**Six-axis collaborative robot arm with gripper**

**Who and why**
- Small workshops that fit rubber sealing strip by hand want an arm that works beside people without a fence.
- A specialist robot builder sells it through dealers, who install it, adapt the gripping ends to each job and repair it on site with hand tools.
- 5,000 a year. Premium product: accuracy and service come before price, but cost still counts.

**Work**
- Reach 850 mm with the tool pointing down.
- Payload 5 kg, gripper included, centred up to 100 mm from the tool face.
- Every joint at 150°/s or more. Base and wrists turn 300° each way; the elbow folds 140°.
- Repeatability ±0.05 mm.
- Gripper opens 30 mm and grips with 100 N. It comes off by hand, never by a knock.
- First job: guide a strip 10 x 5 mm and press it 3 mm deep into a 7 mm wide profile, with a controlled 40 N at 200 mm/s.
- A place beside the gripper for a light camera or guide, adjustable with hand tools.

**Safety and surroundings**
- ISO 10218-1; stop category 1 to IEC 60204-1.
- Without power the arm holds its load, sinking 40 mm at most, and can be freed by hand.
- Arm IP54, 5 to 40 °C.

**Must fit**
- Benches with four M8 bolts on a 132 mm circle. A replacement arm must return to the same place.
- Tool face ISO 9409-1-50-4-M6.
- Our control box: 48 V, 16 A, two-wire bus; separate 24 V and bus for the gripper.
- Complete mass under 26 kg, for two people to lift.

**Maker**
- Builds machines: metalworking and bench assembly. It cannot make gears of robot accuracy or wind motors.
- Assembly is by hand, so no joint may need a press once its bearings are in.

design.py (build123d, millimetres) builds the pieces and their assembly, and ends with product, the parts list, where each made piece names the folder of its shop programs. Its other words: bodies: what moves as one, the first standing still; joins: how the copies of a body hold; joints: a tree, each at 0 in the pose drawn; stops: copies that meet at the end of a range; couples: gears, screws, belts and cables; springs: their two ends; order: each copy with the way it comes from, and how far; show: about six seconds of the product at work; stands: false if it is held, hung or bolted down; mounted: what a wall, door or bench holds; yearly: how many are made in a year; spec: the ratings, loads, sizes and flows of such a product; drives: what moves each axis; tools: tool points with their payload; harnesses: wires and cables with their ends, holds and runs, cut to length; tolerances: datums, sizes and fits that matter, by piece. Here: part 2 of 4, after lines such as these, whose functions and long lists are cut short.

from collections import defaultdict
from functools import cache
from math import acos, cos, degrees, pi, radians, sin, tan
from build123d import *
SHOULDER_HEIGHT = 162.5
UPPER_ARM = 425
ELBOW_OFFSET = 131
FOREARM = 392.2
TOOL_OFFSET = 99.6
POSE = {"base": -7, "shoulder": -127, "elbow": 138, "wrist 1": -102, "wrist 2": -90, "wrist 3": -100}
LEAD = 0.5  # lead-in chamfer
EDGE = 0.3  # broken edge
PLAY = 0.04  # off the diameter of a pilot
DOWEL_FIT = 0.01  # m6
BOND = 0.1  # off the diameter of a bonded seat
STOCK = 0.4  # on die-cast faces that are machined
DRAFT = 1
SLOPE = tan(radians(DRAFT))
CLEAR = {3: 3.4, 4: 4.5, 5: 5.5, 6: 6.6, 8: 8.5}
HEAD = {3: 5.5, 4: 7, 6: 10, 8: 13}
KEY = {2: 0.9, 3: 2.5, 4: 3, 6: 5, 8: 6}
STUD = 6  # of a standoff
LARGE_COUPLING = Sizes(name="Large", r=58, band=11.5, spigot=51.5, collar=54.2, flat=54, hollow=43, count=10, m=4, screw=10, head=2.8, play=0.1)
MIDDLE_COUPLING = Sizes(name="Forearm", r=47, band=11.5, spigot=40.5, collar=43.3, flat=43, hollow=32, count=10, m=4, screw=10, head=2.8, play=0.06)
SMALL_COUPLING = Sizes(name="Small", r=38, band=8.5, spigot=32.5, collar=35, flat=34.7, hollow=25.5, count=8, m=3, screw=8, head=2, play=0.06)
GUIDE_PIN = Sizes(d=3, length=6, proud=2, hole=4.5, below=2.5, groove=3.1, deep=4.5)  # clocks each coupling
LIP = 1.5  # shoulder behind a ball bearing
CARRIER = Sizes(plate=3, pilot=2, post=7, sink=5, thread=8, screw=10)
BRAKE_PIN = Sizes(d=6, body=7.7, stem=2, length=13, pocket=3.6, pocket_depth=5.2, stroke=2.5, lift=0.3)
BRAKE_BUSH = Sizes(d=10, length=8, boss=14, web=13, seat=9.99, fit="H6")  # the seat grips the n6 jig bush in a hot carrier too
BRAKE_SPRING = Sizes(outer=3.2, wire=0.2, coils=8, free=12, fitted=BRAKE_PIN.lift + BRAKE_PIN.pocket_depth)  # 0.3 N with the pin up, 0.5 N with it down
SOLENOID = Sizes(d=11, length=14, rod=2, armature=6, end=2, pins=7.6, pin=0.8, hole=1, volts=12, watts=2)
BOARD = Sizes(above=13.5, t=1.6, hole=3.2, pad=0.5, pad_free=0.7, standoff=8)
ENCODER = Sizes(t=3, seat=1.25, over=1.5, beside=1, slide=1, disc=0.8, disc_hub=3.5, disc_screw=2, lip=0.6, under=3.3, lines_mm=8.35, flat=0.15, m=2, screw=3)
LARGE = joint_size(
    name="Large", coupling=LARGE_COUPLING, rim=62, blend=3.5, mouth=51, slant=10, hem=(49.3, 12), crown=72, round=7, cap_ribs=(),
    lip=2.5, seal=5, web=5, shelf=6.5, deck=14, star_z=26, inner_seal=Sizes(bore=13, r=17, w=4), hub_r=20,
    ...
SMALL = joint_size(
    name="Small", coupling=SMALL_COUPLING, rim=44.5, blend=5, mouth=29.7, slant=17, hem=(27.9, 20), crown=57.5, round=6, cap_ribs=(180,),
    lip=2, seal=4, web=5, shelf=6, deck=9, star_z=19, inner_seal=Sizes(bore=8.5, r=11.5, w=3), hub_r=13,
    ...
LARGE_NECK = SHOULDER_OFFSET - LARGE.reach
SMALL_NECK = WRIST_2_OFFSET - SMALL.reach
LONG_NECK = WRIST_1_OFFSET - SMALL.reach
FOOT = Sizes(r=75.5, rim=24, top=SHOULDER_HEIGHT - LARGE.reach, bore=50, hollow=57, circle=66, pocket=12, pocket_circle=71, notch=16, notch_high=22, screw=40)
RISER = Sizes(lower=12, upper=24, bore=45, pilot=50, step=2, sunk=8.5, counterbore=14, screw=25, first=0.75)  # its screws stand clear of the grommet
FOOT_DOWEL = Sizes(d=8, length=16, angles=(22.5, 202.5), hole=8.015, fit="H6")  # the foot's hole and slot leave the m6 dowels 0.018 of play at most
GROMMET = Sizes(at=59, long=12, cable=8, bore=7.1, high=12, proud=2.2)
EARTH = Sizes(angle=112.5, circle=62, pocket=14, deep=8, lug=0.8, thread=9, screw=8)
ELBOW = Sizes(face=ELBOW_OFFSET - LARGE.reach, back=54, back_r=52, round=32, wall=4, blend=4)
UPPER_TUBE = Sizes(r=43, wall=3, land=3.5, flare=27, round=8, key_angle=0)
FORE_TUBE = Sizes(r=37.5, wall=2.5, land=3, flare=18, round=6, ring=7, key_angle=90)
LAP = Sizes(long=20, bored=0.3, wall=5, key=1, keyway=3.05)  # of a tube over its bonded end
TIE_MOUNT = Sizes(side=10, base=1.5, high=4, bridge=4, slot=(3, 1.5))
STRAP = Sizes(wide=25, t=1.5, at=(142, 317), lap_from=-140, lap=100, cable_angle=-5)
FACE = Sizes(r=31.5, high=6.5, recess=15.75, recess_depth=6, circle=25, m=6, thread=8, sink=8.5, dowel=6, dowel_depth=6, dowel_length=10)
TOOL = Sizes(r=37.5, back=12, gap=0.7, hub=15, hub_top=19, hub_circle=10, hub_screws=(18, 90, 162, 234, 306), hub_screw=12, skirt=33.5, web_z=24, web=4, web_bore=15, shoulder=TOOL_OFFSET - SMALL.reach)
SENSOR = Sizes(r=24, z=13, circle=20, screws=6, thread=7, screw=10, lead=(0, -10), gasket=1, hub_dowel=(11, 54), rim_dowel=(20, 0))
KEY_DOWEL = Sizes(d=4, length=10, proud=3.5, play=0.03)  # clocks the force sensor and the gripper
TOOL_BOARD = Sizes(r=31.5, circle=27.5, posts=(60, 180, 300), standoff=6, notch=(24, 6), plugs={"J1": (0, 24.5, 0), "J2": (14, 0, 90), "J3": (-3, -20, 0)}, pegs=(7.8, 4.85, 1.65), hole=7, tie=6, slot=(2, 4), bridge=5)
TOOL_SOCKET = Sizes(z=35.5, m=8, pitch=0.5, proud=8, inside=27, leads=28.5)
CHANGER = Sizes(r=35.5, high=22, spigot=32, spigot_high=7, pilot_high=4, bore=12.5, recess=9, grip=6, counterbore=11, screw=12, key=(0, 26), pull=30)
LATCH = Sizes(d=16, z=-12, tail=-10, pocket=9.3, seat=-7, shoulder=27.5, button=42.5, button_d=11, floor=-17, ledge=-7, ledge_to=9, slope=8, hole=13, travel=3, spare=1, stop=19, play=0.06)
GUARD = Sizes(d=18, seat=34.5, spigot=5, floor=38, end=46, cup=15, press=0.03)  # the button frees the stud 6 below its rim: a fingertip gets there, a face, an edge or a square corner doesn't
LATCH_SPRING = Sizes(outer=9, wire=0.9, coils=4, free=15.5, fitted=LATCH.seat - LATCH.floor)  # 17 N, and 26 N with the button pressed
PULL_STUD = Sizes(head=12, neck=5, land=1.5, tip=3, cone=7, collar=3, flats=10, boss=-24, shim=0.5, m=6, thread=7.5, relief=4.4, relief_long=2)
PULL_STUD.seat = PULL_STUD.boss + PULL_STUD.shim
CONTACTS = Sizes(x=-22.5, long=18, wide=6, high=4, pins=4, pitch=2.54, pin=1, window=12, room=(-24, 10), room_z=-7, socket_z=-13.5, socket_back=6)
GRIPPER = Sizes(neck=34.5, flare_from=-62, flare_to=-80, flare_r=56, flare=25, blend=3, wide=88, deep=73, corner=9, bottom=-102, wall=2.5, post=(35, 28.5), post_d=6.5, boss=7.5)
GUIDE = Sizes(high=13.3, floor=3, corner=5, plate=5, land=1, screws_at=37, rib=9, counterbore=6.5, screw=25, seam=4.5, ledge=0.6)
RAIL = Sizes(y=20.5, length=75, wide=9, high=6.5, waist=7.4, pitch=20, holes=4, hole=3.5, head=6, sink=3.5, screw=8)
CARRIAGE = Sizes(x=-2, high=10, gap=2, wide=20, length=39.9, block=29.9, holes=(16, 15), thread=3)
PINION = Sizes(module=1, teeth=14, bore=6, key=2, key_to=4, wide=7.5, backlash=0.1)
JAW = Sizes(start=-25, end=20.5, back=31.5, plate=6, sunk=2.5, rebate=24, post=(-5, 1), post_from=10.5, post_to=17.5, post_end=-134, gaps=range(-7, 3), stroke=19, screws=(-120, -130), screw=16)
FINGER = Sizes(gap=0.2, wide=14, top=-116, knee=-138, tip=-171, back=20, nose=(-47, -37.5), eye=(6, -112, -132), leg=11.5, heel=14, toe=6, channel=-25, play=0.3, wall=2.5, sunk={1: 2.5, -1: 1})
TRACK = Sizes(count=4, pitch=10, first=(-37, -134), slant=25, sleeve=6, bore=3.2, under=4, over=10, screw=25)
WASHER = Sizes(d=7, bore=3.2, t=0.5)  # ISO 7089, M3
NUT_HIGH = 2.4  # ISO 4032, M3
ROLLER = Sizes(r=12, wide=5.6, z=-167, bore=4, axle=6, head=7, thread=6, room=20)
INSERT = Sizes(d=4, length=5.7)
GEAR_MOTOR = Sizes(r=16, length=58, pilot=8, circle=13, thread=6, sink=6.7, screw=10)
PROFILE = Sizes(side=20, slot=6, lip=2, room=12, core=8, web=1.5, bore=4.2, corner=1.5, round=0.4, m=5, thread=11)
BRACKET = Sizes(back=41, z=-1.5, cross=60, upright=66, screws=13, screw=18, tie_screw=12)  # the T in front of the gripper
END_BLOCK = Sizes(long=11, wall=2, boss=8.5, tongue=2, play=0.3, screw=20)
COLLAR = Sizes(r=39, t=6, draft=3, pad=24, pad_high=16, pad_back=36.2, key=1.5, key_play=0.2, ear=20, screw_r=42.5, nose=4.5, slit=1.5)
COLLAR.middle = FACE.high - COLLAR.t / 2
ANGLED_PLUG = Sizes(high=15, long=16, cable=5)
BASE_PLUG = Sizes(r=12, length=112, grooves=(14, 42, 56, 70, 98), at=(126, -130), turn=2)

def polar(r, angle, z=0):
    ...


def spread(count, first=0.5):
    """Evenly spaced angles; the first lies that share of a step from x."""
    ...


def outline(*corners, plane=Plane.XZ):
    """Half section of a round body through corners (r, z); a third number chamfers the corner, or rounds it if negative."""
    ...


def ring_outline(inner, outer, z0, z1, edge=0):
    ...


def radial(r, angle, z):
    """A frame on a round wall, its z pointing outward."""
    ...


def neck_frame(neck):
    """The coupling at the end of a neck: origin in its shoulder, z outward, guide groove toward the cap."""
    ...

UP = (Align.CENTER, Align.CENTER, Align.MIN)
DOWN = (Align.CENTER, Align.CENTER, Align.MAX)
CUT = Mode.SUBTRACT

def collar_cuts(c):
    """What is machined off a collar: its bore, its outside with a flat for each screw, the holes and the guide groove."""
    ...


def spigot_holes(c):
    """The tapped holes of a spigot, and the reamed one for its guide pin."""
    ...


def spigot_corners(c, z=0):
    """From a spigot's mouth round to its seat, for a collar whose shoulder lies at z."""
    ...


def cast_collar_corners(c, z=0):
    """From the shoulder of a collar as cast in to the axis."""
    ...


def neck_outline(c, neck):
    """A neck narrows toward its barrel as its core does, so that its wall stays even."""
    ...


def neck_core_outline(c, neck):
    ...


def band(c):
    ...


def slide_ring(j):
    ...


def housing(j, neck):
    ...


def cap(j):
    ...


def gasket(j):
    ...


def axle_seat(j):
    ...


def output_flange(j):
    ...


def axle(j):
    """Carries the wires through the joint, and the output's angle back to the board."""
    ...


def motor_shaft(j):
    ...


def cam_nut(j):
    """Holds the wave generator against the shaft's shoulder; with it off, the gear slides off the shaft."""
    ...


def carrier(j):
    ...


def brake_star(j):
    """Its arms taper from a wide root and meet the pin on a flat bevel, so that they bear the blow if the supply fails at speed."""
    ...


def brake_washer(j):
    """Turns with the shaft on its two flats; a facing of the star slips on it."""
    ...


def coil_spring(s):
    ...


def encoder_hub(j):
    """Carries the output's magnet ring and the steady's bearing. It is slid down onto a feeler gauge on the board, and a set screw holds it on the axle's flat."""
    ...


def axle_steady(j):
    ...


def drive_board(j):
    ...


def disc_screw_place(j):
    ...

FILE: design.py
def code_disc(j):
    """Its lip lies on the shaft's end and sets the reader's gap; a set screw holds it."""
    e, hub = ENCODER, j.end_r + 2.5
    with BuildPart() as disc:
        revolve(outline((j.end_r, -e.disc_hub, EDGE), (hub, -e.disc_hub), (hub, -e.disc), (j.disc_r, -e.disc), (j.disc_r, 0), (j.shaft_bore, 0), (j.shaft_bore, -e.lip), (j.end_r, -e.lip)), Axis.Z)
        with Locations(disc_screw_place(j)):
            Cylinder(e.m / 2, 2 * e.screw, mode=CUT)
    return disc.part


def magnet_ring(j):
    with BuildPart() as ring:
        revolve(ring_outline(axle_seat(j) + ENCODER.seat, j.magnet_r, 0, ENCODER.t, 0.2), Axis.Z)
    return ring.part


def thermal_pad(j):
    with BuildPart() as pad:
        revolve(ring_outline(j.sink_circle - CARRIER.sink / 2, j.sink_circle + CARRIER.sink / 2, -BOARD.pad_free, 0), Axis.Z, j.sink_arc)
    return pad.part


def make_brake_solenoid():
    s = SOLENOID
    with BuildPart() as coil:
        revolve(ring_outline(s.rod / 2 + 0.05, s.d / 2, 0, s.length, EDGE), Axis.Z)
        revolve(ring_outline(0, s.armature / 2 + 0.05, s.end, s.length - s.end), Axis.Z, mode=CUT)
        with GridLocations(0, s.pins, 1, 2):
            Cylinder(s.pin / 2, BOARD.t + 1, align=DOWN)
    return coil.part


def make_solenoid_plunger():
    """Drawn switched on; a finger on its button frees the brake too. At four times its rated voltage it pulls in with 1.4 N cold and 0.7 N hot."""
    s, top = SOLENOID, SOLENOID.length + LEAD
    tip = BRAKE_PIN.lift + BRAKE_PIN.length - BRAKE_BUSH.length - LEAD - BOARD.above - BOARD.t
    with BuildPart() as plunger:
        revolve(ring_outline(0, s.rod / 2, tip, top), Axis.Z)
        revolve(ring_outline(0, s.armature / 2, s.end, s.length - s.end - BRAKE_PIN.stroke), Axis.Z)
        revolve(ring_outline(0, s.rod, top, top + 1, EDGE), Axis.Z)
    return plunger.part


# ================================================================ riser, foot and links
def make_base_plate():
    with BuildPart() as plate:
        pilot, top = RISER.pilot - PLAY, RISER.lower + RISER.step
        revolve(outline((RISER.bore, 0, LEAD), (FOOT.r, 0, LEAD), (FOOT.r, RISER.lower, LEAD), (pilot, RISER.lower), (pilot, top, LEAD), (RISER.bore, top, LEAD)), Axis.Z)
        with Locations(*[polar(FOOT.circle, angle, RISER.lower) for angle in spread(4)]):  # for the table's bolts
            CounterBoreHole(CLEAR[8] / 2, RISER.counterbore / 2, RISER.sunk)
        with Locations(*[polar(FOOT.circle, angle) for angle in spread(4, RISER.first)]):
            Hole(8 / 2)
    return plate.part


def make_riser():
    with BuildPart() as riser:
        step = RISER.step + LEAD
        revolve(outline((RISER.pilot, 0, LEAD), (FOOT.r, 0, LEAD), (FOOT.r, RISER.upper, 1), (RISER.bore, RISER.upper, LEAD), (RISER.bore, step), (RISER.pilot, step)), Axis.Z)
        with Locations(*[polar(FOOT.circle, angle, RISER.upper) for angle in spread(4, RISER.first)]):
            CounterBoreHole(CLEAR[8] / 2, RISER.counterbore / 2, RISER.sunk + 1)
        with Locations(*[polar(FOOT.circle, angle) for angle in spread(4)]):
            Hole(8 / 2)
        with Locations(*[polar(FOOT.circle, angle, RISER.upper) for angle in FOOT_DOWEL.angles]):
            Hole(FOOT_DOWEL.d / 2, FOOT_DOWEL.length / 2)
    return riser.part


def notch_section(depth, below=0):
    """The arch through which the cable leaves the foot, at that distance in front of the axis."""
    with BuildSketch(Plane.XZ.offset(depth)) as arch:
        SlotOverall(2 * FOOT.notch_high, FOOT.notch, rotation=90)
        with Locations((0, -below)):
            Rectangle(2 * FOOT.notch, 2 * FOOT.notch_high, align=(Align.CENTER, Align.MAX), mode=CUT)
    return arch.sketch


def make_foot():
    c = LARGE_COUPLING
    with BuildPart() as foot:
        revolve(outline(
            (FOOT.hollow, 0, LEAD), (FOOT.r, 0, LEAD), (FOOT.r, FOOT.rim + 3, -20), (c.r, FOOT.top), (c.collar, FOOT.top), (c.collar, FOOT.top + c.band),
            (FOOT.bore, FOOT.top + c.band), (FOOT.bore, FOOT.top - c.band), (FOOT.hollow - 2, FOOT.top / 2 + c.band), (FOOT.hollow - 2, FOOT.rim + 2), (FOOT.hollow, FOOT.rim - 4)), Axis.Z)
        with Locations((0, 0, FOOT.top)):
            add(collar_cuts(c), mode=CUT)
        with Locations(*[polar(FOOT.pocket_circle, angle, FOOT.rim) for angle in spread(4)]):
            Cylinder(FOOT.pocket, FOOT.top, align=UP, mode=CUT)
        with Locations(*[polar(FOOT.circle, angle) for angle in spread(4)]):
            Hole(CLEAR[8] / 2)
        with Locations(polar(FOOT.circle, FOOT_DOWEL.angles[0])):
            Cylinder(FOOT_DOWEL.hole / 2, FOOT_DOWEL.length / 2 + 1, align=UP, mode=CUT)
        with BuildSketch():  # a slot for the second dowel, so that their distance may vary
            with Locations(Rot(0, 0, FOOT_DOWEL.angles[1]) * Pos(FOOT.circle, 0)):
                SlotCenterToCenter(LEAD, FOOT_DOWEL.hole)
        extrude(amount=FOOT_DOWEL.length / 2 + 1, mode=CUT)
        extrude(notch_section(FOOT.bore), FOOT.r, mode=CUT)
        with Locations(polar(EARTH.circle, EARTH.angle)):
            Cylinder(EARTH.pocket / 2, EARTH.deep, align=UP, mode=CUT)
            Cylinder(4 / 2, EARTH.deep + EARTH.thread, align=UP, mode=CUT)
    return foot.part


def make_cable_grommet():
    """Stands proud of the foot; bolted down on the riser, it seals the notch and grips the cable"""
    with BuildPart() as grommet:
        extrude(notch_section(0, GROMMET.proud), GROMMET.long)
        with Locations(Location((0, 0, GROMMET.high), (90, 0, 0))):
            Hole(GROMMET.bore / 2)
    return grommet.part


def lap_bore(tube):
    return tube.r - tube.wall + LAP.bored


def lap_key_place(c, tube, length):
    """On the plug of a tube's end: the pin that runs in the tube's keyway, and so sets the two ends parallel."""
    return radial(lap_bore(tube) - BOND / 2, tube.key_angle, c.band + length + LAP.long / 2)


def lap_wall_place(c, tube, angle):
    """In the bore of a flared tube end, its z pointing inward."""
    return radial(lap_bore(tube) - BOND / 2 - LAP.wall, angle, c.band + tube.flare + LAP.long / 2) * FLIP


def make_tie_mount():
    """Its foam pad is drawn as it lies in the bore."""
    t, bore = TIE_MOUNT, lap_bore(FORE_TUBE) - BOND / 2 - LAP.wall
    with BuildPart() as saddle:
        Box(t.side, t.side, t.base, align=UP)
        Box(t.bridge, t.side - 2, t.high, align=UP)
        with Locations((0, 0, t.base)):
            Box(t.side, *t.slot, align=UP, mode=CUT)
        with Locations(Location((0, 0, bore), (90, 0, 0))):
            Cylinder(bore, 2 * t.side, mode=Mode.INTERSECT)
    return saddle.part


def tube_end(c, tube, length):
    """A spigot, a flare down to the tube, and a plug on which the tube is bonded."""
    seam, plug = c.band + length, lap_bore(tube) - BOND / 2
    bore, top = plug - LAP.wall, seam + LAP.long
    flare = [(c.r, c.band + tube.land, -tube.round), (tube.r, seam - 5, -10), (tube.r, seam)] if c.r > tube.r + 1 else [(c.r, seam, LEAD)]
    with BuildPart() as end:
        revolve(outline(*spigot_corners(c), (c.r, c.band, EDGE), *flare, (plug, seam), (plug, top, LEAD), (bore, top, LEAD), (bore, seam - 2), (c.hollow, c.band + length / 5)), Axis.Z)
        add(spigot_holes(c), mode=CUT)
        with Locations(lap_key_place(c, tube, length)):
            Cylinder(GUIDE_PIN.d / 2, LAP.wall + 1, align=DOWN, mode=CUT)
    return end.part


def arm_tube(tube, length):
    bore, lap, deep = tube.r - tube.wall, lap_bore(tube), LAP.long + 1
    with BuildPart() as pipe:
        revolve(outline((bore, deep + 1), (lap, deep), (lap, 0, LEAD), (tube.r, 0), (tube.r, length), (lap, length, LEAD), (lap, length - deep), (bore, length - deep - 1)), Axis.Z)
        Box(lap + LAP.key + BOND / 2, LAP.keyway, length, align=(Align.MIN, Align.CENTER, Align.MIN), mode=CUT)  # keyway
    return pipe.part


def make_upper_arm_end():
    return tube_end(LARGE_COUPLING, UPPER_TUBE, UPPER_TUBE.flare)


def make_upper_arm_tube():
    return arm_tube(UPPER_TUBE, UPPER_ARM - 2 * (LARGE_NECK + LARGE_COUPLING.band + UPPER_TUBE.flare))


def make_forearm_elbow_end():
    return tube_end(MIDDLE_COUPLING, FORE_TUBE, FORE_TUBE.flare)


def make_forearm_wrist_end():
    return tube_end(SMALL_COUPLING, FORE_TUBE, FORE_TUBE.ring)


def make_forearm_tube():
    return arm_tube(FORE_TUBE, FOREARM - LARGE_NECK - MIDDLE_COUPLING.band - FORE_TUBE.flare - FORE_TUBE.ring - SMALL_COUPLING.band - SMALL_NECK)


@cache
def elbow_skin():
    with BuildPart() as skin:
        revolve(outline((0, -ELBOW.back), (ELBOW.back_r, -ELBOW.back, -ELBOW.round), *cast_collar_corners(LARGE_COUPLING, ELBOW.face), plane=Plane.XZ.rotated((0, 0, 180))), Axis.Z)
        revolve(neck_outline(MIDDLE_COUPLING, LARGE_NECK), Axis.X)
        fillet(skin.edges().filter_by(GeomType.BSPLINE), ELBOW.blend)
    return skin.part


@cache
def elbow_room():
    top, floor = ELBOW.face + LARGE_COUPLING.band + STOCK, ELBOW.wall - ELBOW.back
    with BuildPart() as room:
        revolve(outline((0, floor), (ELBOW.back_r - 3, floor, ELBOW.wall - ELBOW.round), (LARGE_COUPLING.spigot - LEAD, ELBOW.face - 2), (LARGE_COUPLING.spigot - EDGE, top), (0, top),
                        plane=Plane.XZ.rotated((0, 0, 180))), Axis.Z)
    return room.part


@cache
def elbow_neck_room():
    with BuildPart() as room:
        revolve(neck_core_outline(MIDDLE_COUPLING, LARGE_NECK), Axis.X)
    return room.part


def make_elbow_adapter():
    with BuildPart() as elbow:
        add(elbow_skin())
        add(elbow_room(), mode=CUT)
        add(elbow_neck_room(), mode=CUT)
        with Locations((0, 0, ELBOW.face)):
            add(collar_cuts(LARGE_COUPLING), mode=CUT)
        with Locations(neck_frame(LARGE_NECK)):
            add(collar_cuts(MIDDLE_COUPLING), mode=CUT)
    return elbow.part


# ================================================================ tool flange
def sensor_dowels():
    """Where the dowels begin: one in the flange's hub, one in the housing's web; both stand into the sensor."""
    k = KEY_DOWEL
    return polar(*SENSOR.hub_dowel, TOOL.hub_top + k.proud - k.length), polar(*SENSOR.rim_dowel, TOOL.web_z + TOOL.web - k.length)


def make_tool_housing():
    c, t, top = SMALL_COUPLING, TOOL, TOOL.shoulder + SMALL_COUPLING.band
    with BuildPart() as cup:
        revolve(outline(
            (t.skirt, t.back + t.gap, EDGE), (t.r, t.back + t.gap, EDGE), (t.r, t.shoulder), (c.collar, t.shoulder), (c.collar, top), (c.spigot, top),
            (c.spigot, t.web_z + t.web), (t.web_bore, t.web_z + t.web, EDGE), (t.web_bore, t.web_z), (SENSOR.r + PLAY / 2, t.web_z), (SENSOR.r + PLAY / 2, t.web_z - LIP, EDGE), (t.skirt, t.web_z - LIP)), Axis.Z)
        with Locations((0, 0, t.shoulder)):
            add(collar_cuts(c), mode=CUT)
        with Locations(*[polar(SENSOR.circle, angle) for angle in spread(SENSOR.screws)]):
            Hole(CLEAR[4] / 2)
        with Locations(*[polar(TOOL_BOARD.circle, angle) for angle in TOOL_BOARD.posts]):
            Hole(3 / 2)
        with Locations(sensor_dowels()[1]):
            Hole(KEY_DOWEL.d / 2)
        with Locations(radial(t.r, 0, TOOL_SOCKET.z)):
            Cylinder(TOOL_SOCKET.m / 2, t.r - c.spigot + 1, align=DOWN, mode=CUT)
    return cup.part


def make_tool_flange():
    f, t = FACE, TOOL
    with BuildPart() as flange:
        revolve(outline(
            (0, f.recess_depth), (f.recess, f.recess_depth), (f.recess, 0, LEAD), (f.r, 0, 1), (f.r, f.high), (t.r, f.high, 2.5), (t.r, t.back, EDGE),
            (t.hub - PLAY / 2, t.back), (t.hub - PLAY / 2, t.hub_top, LEAD), (0, t.hub_top)), Axis.Z)
        with Locations(*[polar(f.circle, angle) for angle in spread(4)]):
            Cylinder(f.m / 2, f.thread, align=UP, mode=CUT)
            Cone(f.sink / 2, f.m / 2, (f.sink - f.m) / 2, align=UP, mode=CUT)
        with Locations((f.circle, 0)):
            Cylinder(f.dowel / 2, f.dowel_depth, align=UP, mode=CUT)
            Cone(f.dowel / 2 + LEAD, f.dowel / 2, LEAD, align=UP, mode=CUT)
        with Locations(*[polar(t.hub_circle, angle, t.hub_top) for angle in t.hub_screws]):
            Cylinder(4 / 2, CARRIER.thread, align=DOWN, mode=CUT)
        with Locations(sensor_dowels()[0]):
            Cylinder(KEY_DOWEL.d / 2, KEY_DOWEL.length, align=UP, mode=CUT)
    return flange.part


def make_sensor_gasket():
    """Closed-cell foam: it shuts the gap round the force sensor, and is too soft to carry load past it"""
    with BuildPart() as ring:
        with BuildSketch():
            Circle(TOOL.r - EDGE)
            Circle(TOOL.skirt, mode=CUT)
        extrude(amount=SENSOR.gasket)
    return ring.part


def make_force_sensor():
    t = TOOL
    with BuildPart() as sensor:
        revolve(outline((0, t.hub_top), (t.hub, t.hub_top), (t.hub, SENSOR.z, LEAD), (SENSOR.r, SENSOR.z, LEAD), (SENSOR.r, t.web_z, LEAD), (0, t.web_z)), Axis.Z)
        with Locations(*[polar(t.hub_circle, angle) for angle in t.hub_screws]):
            Hole(CLEAR[4] / 2)
        with Locations(*[polar(SENSOR.circle, angle, t.web_z) for angle in spread(SENSOR.screws)]):
            Cylinder(4 / 2, SENSOR.thread, align=DOWN, mode=CUT)
        with BuildSketch():  # slots for the dowels, so that only the pilots centre it
            with Locations(*[Rot(0, 0, angle) * Pos(r, 0) for r, angle in (SENSOR.hub_dowel, SENSOR.rim_dowel)]):
                SlotCenterToCenter(LEAD, KEY_DOWEL.d + KEY_DOWEL.play)
        extrude(amount=t.web_z, mode=CUT)
    return sensor.part


def make_tool_board():
    b = TOOL_BOARD
    with BuildPart() as board:
        with BuildSketch():
            Circle(b.r)
            with Locations((b.notch[0] + b.r / 2, 0)):
                RectangleRounded(b.r, 2 * b.notch[1], 2, mode=CUT)
            with Locations(*[polar(b.circle, angle) for angle in b.posts]):
                Circle(BOARD.hole / 2, mode=CUT)
            with Locations(SENSOR.lead):
                Circle(b.hole / 2, mode=CUT)
            apart, before, peg = b.pegs  # of the bus plug
            with Locations((0, b.plugs["J1"][1] - before)):
                with GridLocations(apart, 0, 2, 1):
                    Circle(peg / 2, mode=CUT)
            with Locations((0, b.tie)):  # for the harness's tie
                with GridLocations(b.bridge, 0, 2, 1):
                    RectangleRounded(*b.slot, 0.9, mode=CUT)
        extrude(amount=BOARD.t)
    return board.part


def socket(back):
    s = TOOL_SOCKET
    with BuildPart() as body:
        revolve(outline((0, -back), (3, -back), (3, -4), (s.m / 2, -4), (s.m / 2, s.proud, LEAD), (3, s.proud), (3, 2), (0, 2)), Axis.Z)
        with BuildSketch():
            RegularPolygon(5, 6, major_radius=False)
        extrude(amount=2)
    return body.part


def make_socket_cover():
    s = TOOL_SOCKET
    with BuildPart() as cover:
        revolve(outline((s.m / 2, 2), (5, 2), (5, s.proud + 2, -2), (0, s.proud + 2), (0, s.proud + LEAD), (s.m / 2, s.proud + LEAD)), Axis.Z)
    return cover.part


# ================================================================ gripper
CHANGER_BOTTOM = -CHANGER.high - CHANGER.spigot_high
BULKHEAD_TOP = CHANGER_BOTTOM - LEAD
BULKHEAD_Z = BULKHEAD_TOP - GRIPPER.wall
GUIDE_BOTTOM = GRIPPER.bottom - GUIDE.high
RACK_Z = GUIDE_BOTTOM + GUIDE.floor + EDGE
PLATE_Z = RACK_Z + JAW.plate + CARRIAGE.high
PLATE_TOP = PLATE_Z + GUIDE.plate
PITCH_R = PINION.module * PINION.teeth / 2


def along_the_bolt(x):
    return Location((x, 0, LATCH.z), (0, 90, 0))


def changer_socket_place():
    return radial(CHANGER.r, 180, CONTACTS.socket_z)


def changer_dowels():
    """Where they begin: the key that clocks the gripper, and the bolt's stop."""
    return (*CHANGER.key, CHANGER_BOTTOM - KEY_DOWEL.proud), (LATCH.stop, 0, -KEY_DOWEL.length - EDGE)


def changer_blank():
    c, pilot, spigot, ceiling = CHANGER, FACE.recess - PLAY / 2, CHANGER.spigot - PLAY / 2, PULL_STUD.boss + 1
    with BuildPart() as blank:
        revolve(outline(
            (c.recess, CHANGER_BOTTOM, LEAD), (spigot, CHANGER_BOTTOM, 1), (spigot, -c.high), (c.r, -c.high, LEAD), (c.r, 0, 1), (pilot, 0),
            (pilot, c.pilot_high, LEAD), (c.bore / 2, c.pilot_high), (c.bore / 2, ceiling, LEAD), (c.recess, ceiling)), Axis.Z)
    return blank.part


def make_changer_plate():
    """The robot's half of the quick changer."""
    c, k = CHANGER, CONTACTS
    with BuildPart() as plate:
        add(changer_blank())
        with Locations(*[Location(polar(FACE.circle, angle, CHANGER_BOTTOM), (180, 0, 0)) for angle in spread(4)]):
            CounterBoreHole(CLEAR[6] / 2, c.counterbore / 2, -CHANGER_BOTTOM - c.grip)
        with Locations((0, FACE.circle)):
            Cylinder(FACE.dowel / 2, FACE.dowel_depth, align=DOWN, mode=CUT)
        with Locations(along_the_bolt(LATCH.floor)):
            Cylinder(LATCH.d / 2, 2 * c.r, align=UP, mode=CUT)
        with Locations((GUARD.seat, 0, -c.high)):  # seat of the guard
            Box(c.r, c.r, c.high, align=(Align.MIN, Align.CENTER, Align.MIN), mode=CUT)
        with Locations(*changer_dowels()):
            Cylinder(KEY_DOWEL.d / 2, KEY_DOWEL.length + EDGE, align=UP, mode=CUT)
        with BuildSketch(Plane.XY.offset(CHANGER_BOTTOM)):  # seat of the contact block
            with Locations((k.x, 0)):
                RectangleRounded(k.wide + BOND, k.long + BOND, 2)
        extrude(amount=k.high, mode=CUT)
        with BuildSketch(Plane.XY.offset(CHANGER_BOTTOM)):  # room for its leads
            with Locations((k.room[0], 0)):
                RectangleRounded(k.room[1], k.window, 3)
        extrude(amount=k.room_z - CHANGER_BOTTOM, mode=CUT)
        with Locations(changer_socket_place()):
            Cylinder(TOOL_SOCKET.m / 2, c.r + k.room[0], align=DOWN, mode=CUT)
    return plate.part


def ledge_height(x):
    """Of the bolt's wedge, which touches the cone under the stud's head."""
    return LATCH.ledge - (x + PULL_STUD.neck / 2) * tan(radians(LATCH.slope))


def stop_slot():
    """In the bolt's back: its middle, length and width."""
    wide = KEY_DOWEL.d + BOND
    return (LATCH.stop + (LATCH.travel - LATCH.spare - BOND) / 2, 0), wide + LATCH.travel + LATCH.spare + DOWEL_FIT, wide


def bolt_blank(stock=0):
    """Along z, from the changer's axis."""
    b, r = LATCH, (LATCH.d - LATCH.play) / 2 + stock
    with BuildPart() as blank:
        revolve(outline((0, b.seat), (b.pocket / 2, b.seat), (b.pocket / 2, b.tail), (r, b.tail, LEAD), (r, b.shoulder, LEAD),
                        (b.button_d / 2, b.shoulder), (b.button_d / 2, b.button, -1.5), (0, b.button)), Axis.Z)
    return blank.part


def make_latch_bolt():
    """Its outer end is the release button."""
    b, start, (middle, length, width) = LATCH, LATCH.tail - 1, stop_slot()
    with BuildPart() as cuts:
        extrude(outline((start, ledge_height(start)), (b.ledge_to, ledge_height(b.ledge_to)), (b.ledge_to - ledge_height(b.ledge_to) * tan(radians(b.slope)), 0), (start, 0)), b.d, both=True)
        with Locations((b.travel, 0, b.z)):
            Cylinder(b.hole / 2, b.d + 2)
        with BuildSketch():
            with Locations(middle):
                SlotOverall(length, width)
        extrude(amount=-KEY_DOWEL.length - 2 * EDGE)
    with BuildPart() as bolt:
        add(bolt_blank())
        add(along_the_bolt(0).inverse() * cuts.part, mode=CUT)
    return bolt.part


def make_latch_guard():
    """A fixed cup round the sunk button, which takes any knock; along z, from the changer's axis."""
    g, spigot, bore = GUARD, (LATCH.d + GUARD.press) / 2, (LATCH.button_d + LEAD) / 2
    with BuildPart() as guard:
        revolve(outline((bore, g.seat - g.spigot), (spigot, g.seat - g.spigot, LEAD), (spigot, g.seat), (g.d / 2, g.seat), (g.d / 2, g.end, LEAD),
                        (g.cup / 2, g.end), (g.cup / 2, g.floor), (bore, g.floor)), Axis.Z)
    return guard.part


def make_stud_shim():
    with BuildPart() as ring:
        revolve(ring_outline(PULL_STUD.m / 2 + PLAY, PULL_STUD.head / 2, 0, PULL_STUD.shim), Axis.Z)
    return ring.part


def stud_blank():
    s, top = PULL_STUD, LATCH.ledge + PULL_STUD.land + PULL_STUD.cone
    r, end = s.head / 2, s.seat - s.thread
    with BuildPart() as blank:
        revolve(outline((0, end), (s.m / 2, end, 0.7), (s.m / 2, s.seat), (r, s.seat), (r, top - s.cone), (s.tip / 2, top), (0, top)), Axis.Z)
    return blank.part


def make_pull_stud():
    s, r = PULL_STUD, PULL_STUD.head / 2
    with BuildPart() as stud:
        add(stud_blank())
        revolve(outline((r, s.seat + s.collar), (s.neck / 2, s.seat + s.collar), (s.neck / 2, LATCH.ledge), (r, ledge_height(-r))), Axis.Z, mode=CUT)
        revolve(ring_outline(s.relief / 2, r, s.seat - s.relief_long, s.seat), Axis.Z, mode=CUT)
        with Locations((0, 0, s.seat)):
            with PolarLocations(s.flats / 2, 2):  # for a spanner
                Box(s.head, s.head, s.collar, align=(Align.MIN, Align.CENTER, Align.MIN), mode=CUT)
    return stud.part


def contact_block(sprung):
    """Its face lies on z = 0; the robot's block has sprung pins, the gripper's flat pads."""
    k = CONTACTS
    with BuildPart() as block:
        with BuildSketch():
            RectangleRounded(k.wide, k.long, 2)
        extrude(amount=k.high if sprung else -LIP)
        if sprung:
            with GridLocations(0, k.pitch, 1, k.pins):
                Cylinder(k.pin / 2, LEAD, align=DOWN)
    return block.part


@cache
def gripper_form(wall):
    """A round neck that flares into a rounded box; with a wall, the room inside it."""
    g, top = GRIPPER, -CHANGER.high + STOCK
    with BuildPart() as form:
        neck, drop = g.neck - wall - (LEAD if wall else 0), wall / 2
        revolve(outline((0, g.bottom), (g.flare_r, g.bottom), (g.flare_r, g.flare_to - 3 * drop), (neck + SLOPE * (top - g.flare_from), g.flare_from - drop, -g.flare - wall), (neck, top), (0, top),
                        plane=Plane.YZ), Axis.Z)
        with BuildSketch(Plane.XY.offset(g.bottom)):
            RectangleRounded(g.wide - 2 * wall, g.deep - 2 * wall, g.corner - wall)
        extrude(amount=top - g.bottom, taper=DRAFT, mode=Mode.INTERSECT)
        if not wall:
            fillet([edge for edge in form.edges() if edge.geom_type not in (GeomType.LINE, GeomType.CIRCLE)], g.blend)
    return form.part


def gripper_posts(z):
    return [(sx * GRIPPER.post[0], sy * GRIPPER.post[1], z) for sx in (1, -1) for sy in (1, -1)]


@cache
def gripper_room():
    with BuildPart() as room:
        add(gripper_form(GRIPPER.wall))
        split(bisect_by=Plane.XY.offset(BULKHEAD_Z), keep=Keep.BOTTOM)
        with Locations(*gripper_posts(PLATE_TOP - STOCK)):
            Cone(GRIPPER.post_d / 2 - EDGE, GRIPPER.post_d / 2 + EDGE, GRIPPER.flare_from - PLATE_TOP, align=UP, mode=CUT)
    return room.part


def gripper_socket():
    """As cast: the socket for the changer's spigot, down to the bulkhead with the stud's boss"""
    r, boss, top, seat = CHANGER.spigot - EDGE, GRIPPER.boss, STOCK - CHANGER.high, PULL_STUD.boss + STOCK
    with BuildPart() as room:
        revolve(outline((0, seat), (boss, seat), (boss + EDGE, BULKHEAD_TOP), (r - 0.2, BULKHEAD_TOP), (r, top), (0, top)), Axis.Z)
    return room.part


def make_gripper_body():
    """Its neck is the tool's half of the quick changer."""
    c, k, seat, boss = CHANGER, CONTACTS, PULL_STUD.boss, GRIPPER.boss + 1
    with BuildPart() as shell:
        add(gripper_form(0))
        add(gripper_room(), mode=CUT)
        add(gripper_socket(), mode=CUT)
        revolve(outline((0, seat), (boss, seat), (boss, BULKHEAD_TOP), (c.spigot, BULKHEAD_TOP), (c.spigot, -c.high), (c.r, -c.high), (c.r, 0), (0, 0)), Axis.Z, mode=CUT)
        Hole(PULL_STUD.m / 2)
        with BuildSketch(Plane.XY.offset(BULKHEAD_TOP)):  # slot for the key, and window for the leads
            with Locations(c.key):
                SlotCenterToCenter(1, KEY_DOWEL.d + KEY_DOWEL.play + DOWEL_FIT, rotation=90)
            with Locations((k.x, 0)):
                RectangleRounded(k.wide + BOND, k.window, 2)
        extrude(amount=-GRIPPER.wall, mode=CUT)
        with BuildSketch(Plane.XY.offset(BULKHEAD_TOP)):  # seat of the contact block
            with Locations((k.x, 0)):
                RectangleRounded(k.wide + BOND, k.long + BOND, 2)
        extrude(amount=-LIP, mode=CUT)
        with Locations(*gripper_posts(PLATE_TOP)):
            Cylinder(GRIPPER.post_d / 2, 1, align=DOWN, mode=CUT)
            Cylinder(3 / 2, CARRIER.thread, align=UP, mode=CUT)
    return shell.part


def jaw_rooms():
    """The pockets of the guide block, each with its middle, length and width: one for each jaw, and one across the pinion."""
    x, y, near = GRIPPER.wide / 2 - GRIPPER.wall, GRIPPER.deep / 2 - GRIPPER.wall, GUIDE.rib / 2
    return [*(((0, side * (y + near) / 2), 2 * x, y - near) for side in (1, -1)), ((0, 0), 2 * GUIDE.screws_at - GUIDE.rib, 2 * (near + GUIDE.corner))]


def post_way():
    """The slot for the right jaw's post, whose ends are the stops."""
    x0, x1, y0, y1 = JAW.post[0], JAW.post[1] + JAW.stroke, JAW.post_from - 2, JAW.post_to + 2
    return ((x0 + x1) / 2, (y0 + y1) / 2), x1 - x0, y1 - y0


def guide_screws(z):
    return [polar(GUIDE.screws_at, angle, z) for angle in (0, 180)]


def rail_screws(z):
    """Of the right jaw's rail."""
    return [((k - (RAIL.holes - 1) / 2) * RAIL.pitch, RAIL.y, z) for k in range(RAIL.holes)]


def jaw_screws(z):
    return [(CARRIAGE.x + sx * CARRIAGE.holes[0] / 2, RAIL.y + sy * CARRIAGE.holes[1] / 2, z) for sx in (1, -1) for sy in (1, -1)]


def make_guide_block():
    """Shuts in rails and racks; the jaws cover its slots from inside."""
    with BuildPart() as block:
        for inset, high in ((0, GUIDE.high - GUIDE.seam), (GUIDE.ledge, GUIDE.high)):
            with BuildSketch(Plane.XY.offset(GUIDE_BOTTOM)):
                RectangleRounded(GRIPPER.wide - 2 * inset, GRIPPER.deep - 2 * inset, GRIPPER.corner - inset)
            extrude(amount=high)
        chamfer(block.edges().group_by(Axis.Z)[0], LEAD)
        with BuildSketch(Plane.XY.offset(GRIPPER.bottom)):
            for middle, length, width in jaw_rooms():
                with Locations(middle):
                    RectangleRounded(length, width, GUIDE.corner)
        extrude(amount=GUIDE.floor - GUIDE.high, mode=CUT)
        middle, length, width = post_way()
        with BuildSketch(Plane.XY.offset(GUIDE_BOTTOM)):
            with Locations(middle, (-middle[0], -middle[1])):
                RectangleRounded(length, width, 2)
        extrude(amount=GUIDE.floor, mode=CUT)
        with Locations(*guide_screws(GUIDE_BOTTOM)):
            Hole(CLEAR[3] / 2)
    return block.part


def motor_plate_outline():
    g = GRIPPER
    return g.wide - 2 * g.wall - 1.5, g.deep - 2 * g.wall - 1.5, g.corner - g.wall


def make_motor_plate():
    """The motor's pilot and the land that both rails lie against are cut in one set-up, and fix the mesh."""
    with BuildPart() as plate:
        with BuildSketch():
            RectangleRounded(*motor_plate_outline())
        extrude(amount=GUIDE.plate)
        Box(motor_plate_outline()[0], 2 * RAIL.y - RAIL.wide, GUIDE.land, align=DOWN)
        Hole(GEAR_MOTOR.pilot)
        with Locations(*gripper_posts(0)):
            Hole(CLEAR[3] / 2)
        with Locations(*guide_screws(0), *[(x, side * y) for x, y, _ in rail_screws(0) for side in (1, -1)]):
            Hole(3 / 2)
        with Locations(*[Location(polar(GEAR_MOTOR.circle, angle, -GUIDE.land), (180, 0, 0)) for angle in (0, 180)]):
            CounterSinkHole(CLEAR[3] / 2, GEAR_MOTOR.sink / 2, counter_sink_angle=90)
    return plate.part


def rail_section(play=0):
    w, n, h = RAIL.wide / 2 + play, RAIL.waist / 2 + play, RAIL.high
    half = [(w, 0), (w, 0.45 * h), (n, 0.58 * h), (n, 0.68 * h), (w, 0.8 * h), (w, h + play)]
    return outline(*half, *[(-y, z) for y, z in half[::-1]], plane=Plane.YZ)


def make_guide_rail():
    with BuildPart() as rail:
        extrude(rail_section(), RAIL.length / 2, both=True)
        with Locations((0, 0, RAIL.high)):
            with GridLocations(RAIL.pitch, 0, RAIL.holes, 1):
                CounterBoreHole(RAIL.hole / 2, RAIL.head / 2, RAIL.sink)
    return rail.part


def make_guide_carriage():
    """Its preloaded balls are not drawn"""
    c = CARRIAGE
    with BuildPart() as carriage:
        with Locations((0, 0, c.gap)):
            Box(c.block, c.wide, c.high - c.gap, align=UP)
            Box(c.length, c.wide - 2 * EDGE, c.high - c.gap - LEAD, align=UP)  # end caps with their wipers
        extrude(rail_section(PLAY), c.length / 2, both=True, mode=CUT)
        with Locations((0, 0, c.high)):
            with GridLocations(*c.holes, 2, 2):
                Cylinder(3 / 2, c.thread, align=DOWN, mode=CUT)
    return carriage.part


def make_jaw():
    """A plate under the carriage, with a rack that lies against the carriage's side and a post for the finger; the left jaw is the same piece turned round."""
    m, tip = PINION.module, PITCH_R - PINION.module
    with BuildPart() as jaw:
        with Locations((JAW.start, tip, RACK_Z)):
            Box(JAW.end - JAW.start, JAW.back - tip, JAW.plate, align=Align.MIN)
            Box(JAW.end - JAW.start, RAIL.y - CARRIAGE.wide / 2 - tip, PINION.wide, align=Align.MIN)
        with Locations((JAW.post[0], JAW.post_from, JAW.post_end)):
            Box(JAW.post[1] - JAW.post[0], JAW.post_to - JAW.post_from, RACK_Z - JAW.post_end, align=Align.MIN)
        half, lean = (pi * m / 2 + PINION.backlash) / 2, tan(radians(20))
        with BuildSketch(Plane.XY.offset(RACK_Z)):
            with Locations(*[(k * pi * m, PITCH_R) for k in JAW.gaps]):
                Polygon((-half - m * lean, -m), (half + m * lean, -m), (half - 1.25 * m * lean, 1.25 * m), (-half + 1.25 * m * lean, 1.25 * m), align=None)
        extrude(amount=PINION.wide, mode=CUT)
        with Locations(*jaw_screws(RACK_Z)):
            Cylinder(CLEAR[3] / 2, JAW.plate, align=UP, mode=CUT)
            Cylinder(GUIDE.counterbore / 2, JAW.sunk, align=UP, mode=CUT)
        with Locations((JAW.start, JAW.rebate, RACK_Z)):  # for the heads of the outer screws
            Box(JAW.end - JAW.start, JAW.back - JAW.rebate, JAW.sunk, align=Align.MIN, mode=CUT)
        with Locations(*[Location((JAW.post[1], (JAW.post_from + JAW.post_to) / 2, z), (0, 90, 0)) for z in JAW.screws]):
            Hole(3 / 2)
    return jaw.part


def make_pinion():
    m, teeth, angle = PINION.module, PINION.teeth, radians(20)
    base, root, tip = PITCH_R * cos(angle), PITCH_R - 1.25 * m, PITCH_R + m
    half = (pi * m / 2 - PINION.backlash) / (2 * PITCH_R) + tan(angle) - angle
    flank = [(r, (half - tan(acos(base / r)) + acos(base / r)) * 180 / pi) for r in (base + (tip - base) * k / 4 for k in range(5))]
    with BuildSketch() as tooth:
        with BuildLine():
            for side in (1, -1):
                Spline(*[polar(r, side * turn) for r, turn in flank])
                Line((0, 0), polar(base, side * flank[0][1]))
            ThreePointArc(polar(tip, flank[-1][1]), (tip, 0), polar(tip, -flank[-1][1]))
        make_face()
    with BuildPart() as pinion:
        with BuildSketch():
            Circle(root)
            with PolarLocations(0, teeth):
                add(tooth.sketch)
            Circle(PINION.bore / 2, mode=CUT)
            Rectangle(PINION.key_to, PINION.key, align=(Align.MIN, Align.CENTER), mode=CUT)  # DIN 6885
        extrude(amount=PINION.wide)
    return pinion.part

def make_gripper_motor():
    g = GEAR_MOTOR
    with BuildPart() as motor:
        revolve(outline((0, 2), (PINION.bore / 2 + 0.03, 2), (PINION.bore / 2 + 0.03, -2), (g.pilot - PLAY / 2, -2, EDGE), (g.pilot - PLAY / 2, 0), (g.r, 0, LEAD), (g.r, g.length / 2), (g.r - 1, g.length / 2), (g.r - 1, g.length, 1), (0, g.length)), Axis.Z)
        with PolarLocations(g.circle, 2):
            Cylinder(3 / 2, g.thread, align=UP, mode=CUT)
    return motor.part


def make_gripper_motor_shaft():
    end = RACK_Z + 0.2 - PLATE_TOP
    with BuildPart() as shaft:
        revolve(ring_outline(0, (PINION.bore - PLAY) / 2, end, 2, EDGE), Axis.Z)
        with Locations((0, 0, end + 1)):
            Box(PINION.key_to - 0.2, PINION.key - PLAY, PINION.wide - 2, align=(Align.MIN, Align.CENTER, Align.MIN))
    return shaft.part


def beside_track(behind, z):
    """The point (y, z) at that height and that distance behind the row of studs."""
    (y, top), slant = TRACK.first, radians(TRACK.slant)
    return y + (top - z) * tan(slant) + behind / cos(slant), z


def track_studs(x):
    return [Location((x, *beside_track(0, TRACK.first[1] - k * TRACK.pitch)), (0, 90, 0)) for k in range(TRACK.count)]


def finger(side):
    """Half of the eye and of the chute that guide the strip, and a leg beside the roller; side is 1 on the right, -1 on the left."""
    f, (front, nose) = FINGER, FINGER.nose
    inner = Plane.YZ.offset(side * f.gap)
    middle = side * (JAW.post_from + JAW.post_to) / 2
    with BuildPart() as piece:
        with BuildSketch(inner) as arm:
            Polygon((front, f.knee), (f.back, f.knee), (f.back, f.top), (nose, f.top), (nose, GRIPPER.bottom), (front, GRIPPER.bottom), align=None)
            fillet(arm.vertices(), 1.5)
        extrude(amount=side * (f.wide - f.gap))
        with BuildSketch(inner) as leg:
            Polygon(*[beside_track(-TRACK.under - f.wall, z) for z in (f.knee, f.tip)], (f.heel, f.tip), (f.heel, f.knee), align=None)
            fillet(leg.vertices().group_by(Axis.Y)[0].sort_by(Axis.X)[-1], f.toe)
        extrude(amount=side * (f.leg - f.gap))
        long, wide = f.gap + f.wall - JAW.post[0], JAW.post_to - JAW.post_from + 2 * f.wall
        with Locations((side * (f.gap - long / 2), middle, f.knee)):  # a boss round the post reaches into the other finger
            Box(long, wide, f.top - f.knee, align=UP)
        with Locations((0, -middle, f.knee - f.play)):
            Box(2 * (long + f.play), wide + 2 * f.play, f.top - f.knee + 1, align=UP, mode=CUT)
        with BuildSketch(Plane.XZ.offset(-f.channel)):
            with Locations((0, (f.eye[1] + f.eye[2]) / 2)):
                RectangleRounded(2 * f.eye[0], f.eye[1] - f.eye[2], 2)
        extrude(amount=f.channel - front, mode=CUT)
        with BuildSketch(Plane.YZ):  # the chute
            Polygon(*[beside_track(behind, z) for behind, z in ((-TRACK.under, f.eye[2] + f.wall), (-TRACK.under, f.tip), (TRACK.over, f.tip), (TRACK.over, f.eye[2] + f.wall))], align=None)
        extrude(amount=f.eye[0], both=True, mode=CUT)
        with Locations(Location((0, 0, ROLLER.z), (0, 90, 0))):
            Cylinder(ROLLER.room, ROLLER.axle, mode=CUT)
        if side > 0:
            with Locations(Location((0, 0, ROLLER.z), (0, 90, 0))):
                Cylinder(INSERT.d / 2, ROLLER.axle / 2 + ROLLER.thread + 2 * EDGE, align=UP, mode=CUT)
            with Locations(*track_studs(0)):
                Cylinder(CLEAR[3] / 2, f.wide, align=UP, mode=CUT)
        else:  # room for the heads of the studs, and for that of the roller's screw, open to the tip
            with Locations(*track_studs(0)):
                Cylinder(GUIDE.counterbore / 2, f.leg - f.wall, align=DOWN, mode=CUT)
            with BuildSketch(Plane.YZ):
                with Locations((0, f.tip)):
                    SlotCenterToCenter(2 * (ROLLER.z - f.tip), ROLLER.head + 2 * LEAD, rotation=90)
            extrude(amount=-ROLLER.axle - LEAD, mode=CUT)
        with Locations((side * (sum(JAW.post) - f.play) / 2, middle, JAW.post_end - LEAD)):
            Box(JAW.post[1] - JAW.post[0] + f.play, JAW.post_to - JAW.post_from + f.play, f.top - JAW.post_end + 1, align=UP, mode=CUT)
        with Locations(*finger_screws(side)):
            Cylinder(CLEAR[3] / 2, f.wide - JAW.post[1], align=DOWN, mode=CUT)
        with BuildSketch(Plane.YZ.offset(side * f.wide)):  # one recess for both their heads
            with Locations((middle, f.top)):
                SlotCenterToCenter(2 * (f.top - JAW.screws[-1]), GUIDE.counterbore, rotation=90)
        extrude(amount=-side * f.sunk[side], mode=CUT)
    return piece.part


def finger_screws(side):
    return [Location((side * (FINGER.wide - FINGER.sunk[side]), side * (JAW.post_from + JAW.post_to) / 2, z), (0, side * 90, 0)) for z in JAW.screws]


def make_roller():
    half = ROLLER.wide / 2
    with BuildPart() as wheel:
        revolve(outline(((ROLLER.bore + BOND) / 2, -half), (ROLLER.r - 5, -half), (ROLLER.r, -1), (ROLLER.r, 1), (ROLLER.r - 5, half), ((ROLLER.bore + BOND) / 2, half)), Axis.Z)
    return wheel.part


def make_roller_screw():
    with BuildPart() as screw:
        revolve(outline((0, -ROLLER.thread), (1.5, -ROLLER.thread, EDGE), (1.5, 0), (ROLLER.bore / 2, 0), (ROLLER.bore / 2, ROLLER.axle), (ROLLER.head / 2, ROLLER.axle), (ROLLER.head / 2, ROLLER.axle + 3, EDGE), (0, ROLLER.axle + 3)), Axis.Z)
        extrude(hexagon(2, ROLLER.axle + 3), -1.5, mode=CUT)
    return screw.part


def make_finger_insert():
    with BuildPart() as bush:
        revolve(ring_outline(3 / 2, INSERT.d / 2, -INSERT.length, 0, 0.2), Axis.Z)
    return bush.part


def make_track_sleeve():
    with BuildPart() as sleeve:
        revolve(ring_outline(TRACK.bore / 2, TRACK.sleeve / 2, 0, 2 * FINGER.eye[0], 0.2), Axis.Z)
    return sleeve.part


# ================================================================ bracket on the tool
def profile_section(plane=Plane.XY):
    p = PROFILE
    face, under, floor, web = p.side / 2, p.side / 2 - p.lip, p.core / 2, p.web * cos(radians(45))
    half = [(face, p.slot / 2), (under, p.slot / 2), (under, p.room / 2), (p.room / 2 + web, p.room / 2), (floor, floor - web)]
    with BuildSketch(plane) as section:
        RectangleRounded(p.side, p.side, p.corner)
        with PolarLocations(0, 4):
            Polygon(*half, *[(x, -y) for x, y in half[::-1]], align=None, mode=CUT)
        fillet([corner for corner in section.vertices() if min(abs(corner.X), abs(corner.Y)) < under], p.round)
        Circle(p.bore / 2, mode=CUT)
    return section.sketch


def cross_bar_ends():
    return [Location((side * BRACKET.cross / 2, 0, 0), (0, side * 90, 0)) for side in (1, -1)]


def cross_bar_screws(y, z=0):
    return [Location((side * BRACKET.screws / 2, y, z), (90, 0, 0)) for side in (1, -1)]


def make_bracket_cross_bar():
    p = PROFILE
    with BuildPart() as bar:
        extrude(profile_section(Plane.YZ), BRACKET.cross / 2, both=True)
        with Locations(*cross_bar_ends()):
            Cylinder(p.m / 2, p.thread, align=DOWN, mode=CUT)
        with Locations(*cross_bar_screws(0)):
            Cylinder(CLEAR[3] / 2, p.side, mode=CUT)
        Cylinder(CLEAR[4] / 2, p.side, mode=CUT)  # the key's way to the upright's screw
    return bar.part


def make_bracket_upright():
    with BuildPart() as bar:
        extrude(profile_section(), -BRACKET.upright)
        Cylinder(PROFILE.m / 2, PROFILE.thread, align=DOWN, mode=CUT)
    return bar.part


def end_block_outside():
    b, p = END_BLOCK, PROFILE
    with BuildPart() as outside:
        with BuildSketch():
            RectangleRounded(p.side, p.side, b.wall)
        extrude(amount=b.long, taper=DRAFT)
        fillet(outside.edges().group_by(Axis.Z)[-1], p.corner)
        with BuildSketch():  # tongues in two slots keep it square
            with GridLocations(p.side - b.wall, 0, 2, 1):
                Rectangle(b.wall, p.slot - b.play)
        extrude(amount=-b.tongue, taper=5 * DRAFT)
    return outside.part


def end_block_room():
    """Cored from the bar's side, round a boss for the screw"""
    b, inside = END_BLOCK, PROFILE.side - 2 * END_BLOCK.wall
    with BuildPart() as room:
        with BuildSketch():
            RectangleRounded(inside, inside, PROFILE.corner)
        extrude(amount=b.long - b.wall, taper=DRAFT)
        Cone(b.boss / 2, b.boss / 2 + SLOPE * b.long, b.long, align=UP, mode=CUT)
        fillet(room.edges().group_by(Axis.Z)[-1], b.wall / 2)
        Cone(CLEAR[PROFILE.m] / 2 + 0.6 * SLOPE * b.long, CLEAR[PROFILE.m] / 2, b.long, align=UP)
    return room.part


def make_bracket_end_block():
    with BuildPart() as block:
        add(end_block_outside())
        add(end_block_room(), mode=CUT)
    return block.part


def collar_screw(side=1):
    return Location((side * COLLAR.ear / 2, COLLAR.screw_r, COLLAR.middle), (0, side * 90, 0))


def bracket_collar_casting():
    """A ring, drafted both ways from its middle, with an ear behind and the cross bar's pad in front"""
    c, slope = COLLAR, tan(radians(COLLAR.draft))
    low, top, foot, bore, lean = FACE.high - c.t, FACE.high, FACE.high - c.pad_high, FACE.r - LEAD, slope * c.t / 2
    with BuildPart() as casting:
        extrude(outline((-BRACKET.back, foot), (-c.pad_back - slope * (low - foot), foot, -1), (-c.pad_back, low, -1), (-FACE.r, low), (-FACE.r, top), (-BRACKET.back, top), plane=Plane.YZ), c.pad, both=True)
        half = [(c.pad / 2 - slope * (c.middle - foot), foot, -2), (c.pad / 2, c.middle), (c.pad / 2 - lean, top)]
        extrude(outline(*half, *[(-x, *rest) for x, *rest in half[::-1]]), BRACKET.back, mode=Mode.INTERSECT)
        revolve(outline((bore + lean, low), (c.r - lean, low), (c.r, c.middle), (c.r - lean, top), (bore + lean, top), (bore, c.middle)), Axis.Z)
        nose = c.screw_r + c.nose
        extrude(outline((FACE.r, low), (nose - lean, low, -2), (nose, c.middle), (nose - lean, top, -2), (FACE.r, top), plane=Plane.YZ), c.ear / 2, both=True)
        with BuildSketch(Plane.XZ.offset(BRACKET.back)):  # a key in the bar's slot keeps it level
            with Locations((0, BRACKET.z)):
                RectangleRounded(PROFILE.side, PROFILE.slot - c.key_play, 1)
        extrude(amount=c.key, taper=2 * c.draft)
    return casting.part


def make_bracket_collar():
    """Clamps the 63 mm spigot of the tool flange, below the force sensor's gap."""
    c = COLLAR
    with BuildPart() as collar:
        add(bracket_collar_casting())
        revolve(outline((0, 0), (FACE.r, 0), (FACE.r, FACE.high - LEAD), (FACE.r + LEAD, FACE.high), (0, FACE.high)), Axis.Z, mode=CUT)
        with Locations((0, c.r, c.middle)):
            Box(c.slit, c.r, 2 * c.t, mode=CUT)
        with Locations(collar_screw()):
            Cylinder(CLEAR[3] / 2, c.ear / 2, align=DOWN, mode=CUT)
            Cylinder(3 / 2, c.ear, align=DOWN, mode=CUT)
        with Locations(*cross_bar_screws(-BRACKET.back - c.key, BRACKET.z)):
            Cylinder(3 / 2, BRACKET.back + c.key - c.pad_back + 1, align=DOWN, mode=CUT)
    return collar.part


# ================================================================ outside cables
def make_gripper_plug():
    with BuildPart() as plug:
        revolve(outline((TOOL_SOCKET.m / 2, 2), (5.5, 2, LEAD), (5.5, 10), (5, 10), (5, ANGLED_PLUG.high + 5, -2), (0, ANGLED_PLUG.high + 5), (0, TOOL_SOCKET.proud + LEAD), (TOOL_SOCKET.m / 2, TOOL_SOCKET.proud + LEAD)), Axis.Z)
        with Locations(Location((0, 0, ANGLED_PLUG.high), (0, 90, 0))):
            Cone(4.5, 3.5, ANGLED_PLUG.long, align=UP)
    return plug.part


def strapped_cable(z=0):
    return polar(FORE_TUBE.r + ANGLED_PLUG.cable / 2, STRAP.cable_angle, z)


def strap_section(grown):
    """Taut round the tube and the gripper's cable."""
    r, cable, far = FORE_TUBE.r + grown, ANGLED_PLUG.cable / 2 + grown, FORE_TUBE.r + ANGLED_PLUG.cable / 2
    angle = degrees(acos((r - cable) / far))
    with BuildSketch(Plane.XY.rotated((0, 0, STRAP.cable_angle))) as section:
        with BuildLine():
            ends = [(polar(r, side * angle), Vector(far, 0) + polar(cable, side * angle)) for side in (1, -1)]
            ThreePointArc(ends[0][0], (-r, 0), ends[1][0])
            ThreePointArc(ends[0][1], (far + cable, 0), ends[1][1])
            for end in ends:
                Line(*end)
        make_face()
    return section.sketch


def make_cable_strap():
    """Its outer end laps over the inner one."""
    r, half = FORE_TUBE.r + STRAP.t, STRAP.wide / 2
    with BuildPart() as strap:
        extrude(strap_section(STRAP.t), half, both=True)
        extrude(strap_section(0), half, both=True, mode=CUT)
        revolve(Rot(0, 0, STRAP.lap_from) * ring_outline(r - LEAD, r + STRAP.t, -half, half), Axis.Z, STRAP.lap)
    return strap.part


def make_base_connector():
    r, long = BASE_PLUG.r, BASE_PLUG.length
    with BuildPart() as plug:
        revolve(outline((0, 0), (r - 4, 0, 1), (r - 4, 8), (r - 1, 8, 1), (r - 1, 0.4 * long), (r, 0.4 * long, LEAD), (r, 0.6 * long, LEAD), (r - 1, 0.6 * long), (r - 1, long - 8, 1), (r - 4, long - 8), (r - 4, long, 1), (0, long)), Axis.Z)
        for z in BASE_PLUG.grooves:
            revolve(ring_outline(r - 1.6, r + 1, z - 0.6, z + 0.6), Axis.Z, mode=CUT)
    return plug.part


# ================================================================ standard parts
def hexagon(across_flats, z):
    with BuildSketch(Plane.XY.offset(z)) as flats:
        RegularPolygon(across_flats / 2, 6, major_radius=False)
    return flats.sketch


def cap_screw(m, length):
    with BuildPart() as screw:
        revolve(outline((0, -length), (m / 2, -length, 0.12 * m), (m / 2, 0), (HEAD[m] / 2, 0), (HEAD[m] / 2, m, 0.1 * m), (0, m)), Axis.Z)
        extrude(hexagon(KEY[m], m), -0.55 * m, mode=CUT)
    return screw.part


def hexagon_screw(c):
    with BuildPart() as screw:
        revolve(outline((0, -c.screw), (c.m / 2, -c.screw, 0.12 * c.m), (c.m / 2, 0), (0, 0)), Axis.Z)
        extrude(hexagon(HEAD[c.m], 0), c.head)
    return screw.part


def button_screw(length):
    with BuildPart() as screw:
        revolve(outline((0, -length), (1.5, -length, 0.36), (1.5, 0), (2.85, 0), (2.85, 0.3), (2.1, 1.3, -2), (1.3, 1.65), (0, 1.65)), Axis.Z)
        extrude(hexagon(2, 1.65), -1, mode=CUT)
    return screw.part


def large_button_screw(length):
    with BuildPart() as screw:
        revolve(outline((0, -length), (2.5, -length, 0.6), (2.5, 0), (4.75, 0), (4.75, 0.4), (3.6, 2, -3), (1.9, 2.75), (0, 2.75)), Axis.Z)
        extrude(hexagon(3, 2.75), -1.6, mode=CUT)
    return screw.part


def plain_washer():
    with BuildPart() as ring:
        revolve(ring_outline(WASHER.bore / 2, WASHER.d / 2, 0, WASHER.t), Axis.Z)
    return ring.part


def hexagon_nut():
    with BuildPart() as nut:
        extrude(hexagon(HEAD[3], 0), NUT_HIGH)
        revolve(outline((1.5, 0), (3.3, 0, 0.6), (3.3, NUT_HIGH, 0.6), (1.5, NUT_HIGH)), Axis.Z, mode=Mode.INTERSECT)
    return nut.part


def countersunk_screw(length):
    with BuildPart() as screw:
        revolve(outline((0, -length), (1.5, -length, EDGE), (1.5, 1.5 - GEAR_MOTOR.sink / 2), (GEAR_MOTOR.sink / 2, 0), (0, 0)), Axis.Z)
        extrude(hexagon(2, 0), -1.3, mode=CUT)
    return screw.part


def set_screw(m, length):
    with BuildPart() as screw:
        revolve(ring_outline(0, m / 2, -length, 0, 0.12 * m), Axis.Z)
        extrude(hexagon(KEY[m], 0), -0.6 * m, mode=CUT)
    return screw.part


def dowel(d, length):
    with BuildPart() as pin:
        revolve(ring_outline(0, (d + DOWEL_FIT) / 2, 0, length, 0.12 * d), Axis.Z)
    return pin.part


def standoff(length):
    with BuildPart() as post:
        extrude(hexagon(HEAD[3], 0), length)
        revolve(outline((0, -STUD), (1.5, -STUD, EDGE), (1.5, 0), (0, 0)), Axis.Z)
        with Locations((0, 0, length)):
            Hole(3 / 2, min(CARRIER.thread, length - 1))
    return post.part


# ================================================================ the pieces that come in sizes
def make_large_housing():
    return housing(LARGE, LARGE_NECK)


def make_small_housing():
    return housing(SMALL, SMALL_NECK)


def make_long_neck_housing():
    return housing(SMALL, LONG_NECK)


def make_large_band():
    return band(LARGE_COUPLING)


def make_forearm_band():
    return band(MIDDLE_COUPLING)


def make_small_band():
    return band(SMALL_COUPLING)


def make_large_cap():
    return cap(LARGE)


def make_small_cap():
    return cap(SMALL)


def make_large_cap_gasket():
    return gasket(LARGE)


def make_small_cap_gasket():
    return gasket(SMALL)


def make_large_slide_ring():
    return slide_ring(LARGE)


def make_small_slide_ring():
    return slide_ring(SMALL)


def make_large_output_flange():
    return output_flange(LARGE)


def make_small_output_flange():
    return output_flange(SMALL)


def make_large_hollow_axle():
    return axle(LARGE)


def make_small_hollow_axle():
    return axle(SMALL)


def make_large_motor_shaft():
    return motor_shaft(LARGE)


def make_small_motor_shaft():
    return motor_shaft(SMALL)


def make_large_cam_nut():
    return cam_nut(LARGE)


def make_small_cam_nut():
    return cam_nut(SMALL)


def make_large_board_carrier():
    return carrier(LARGE)


def make_small_board_carrier():
    return carrier(SMALL)


def make_large_brake_star():
    return brake_star(LARGE)


def make_small_brake_star():
    return brake_star(SMALL)


def make_large_brake_washer():
    return brake_washer(LARGE)


def make_small_brake_washer():
    return brake_washer(SMALL)


def make_large_encoder_hub():
    return encoder_hub(LARGE)


def make_small_encoder_hub():
    return encoder_hub(SMALL)


def make_large_axle_steady():
    return axle_steady(LARGE)


def make_small_axle_steady():
    return axle_steady(SMALL)


def make_brake_spring():
    return coil_spring(BRAKE_SPRING)


def make_latch_spring():
    return coil_spring(LATCH_SPRING)


def make_large_drive_board():
    return drive_board(LARGE)


def make_small_drive_board():
    return drive_board(SMALL)


def make_right_finger():
    return finger(1)


def make_left_finger():
    return finger(-1)


# ================================================================ the chain of frames, from the floor to the tool
def turn(angle):
    return Rot(0, 0, angle)


def up(z):
    return Pos(0, 0, z)


def spot(frame, *point):
    return [round(v, 3) for v in (frame * Pos(*point)).position]


def way(frame, *vector):
    return [round(v, 6) for v in (frame * Pos(*vector)).position - frame.position]


FLIP = Rot(180, 0, 0)
FLOOR_AT = turn(-POSE["base"])
FOOT_AT = FLOOR_AT * up(RISER.lower + RISER.upper)
EARTH_AT = FOOT_AT * turn(EARTH.angle) * Pos(EARTH.circle, 0, EARTH.deep) * FLIP
OUT_1 = FOOT_AT * up(SHOULDER_HEIGHT)
JOINT_1 = OUT_1 * turn(POSE["base"] - 90)
OUT_2 = JOINT_1 * neck_frame(LARGE_NECK) * up(LARGE.reach)
JOINT_2 = OUT_2 * turn(POSE["shoulder"] + 90)
JOINT_3 = JOINT_2 * Pos(UPPER_ARM, 0, 0) * turn(180)
OUT_3 = JOINT_3 * turn(POSE["elbow"] - 180)
ELBOW_AT = OUT_3 * up(-ELBOW_OFFSET)
JOINT_4 = ELBOW_AT * Pos(FOREARM, 0, 0) * Rot(0, 180, 0)
OUT_4 = JOINT_4 * turn(-POSE["wrist 1"] - 90)
JOINT_5 = OUT_4 * up(-SMALL.reach) * neck_frame(LONG_NECK).inverse()
OUT_5 = JOINT_5 * turn(-POSE["wrist 2"])
JOINT_6 = OUT_5 * up(-SMALL.reach) * neck_frame(SMALL_NECK).inverse()
OUT_6 = JOINT_6 * turn(-POSE["wrist 3"])
TOOL_AT = OUT_6 * up(-TOOL_OFFSET)
GRIPPER_AT = TOOL_AT * turn(-90)
BASE_PLUG_AT = Pos(*BASE_PLUG.at, BASE_PLUG.r) * turn(BASE_PLUG.turn) * Rot(0, 90, 0)
TIE_MOUNT_AT = ELBOW_AT * neck_frame(LARGE_NECK) * lap_wall_place(MIDDLE_COUPLING, FORE_TUBE, 180)

# ================================================================ where each copy goes, what holds it, and in which order
PLACES, BODIES = defaultdict(list), defaultdict(list)
JOINS, JOINTS, COUPLES, DRIVES, SPRINGS, STOPS, ORDER = [], [], [], [], [], [], []
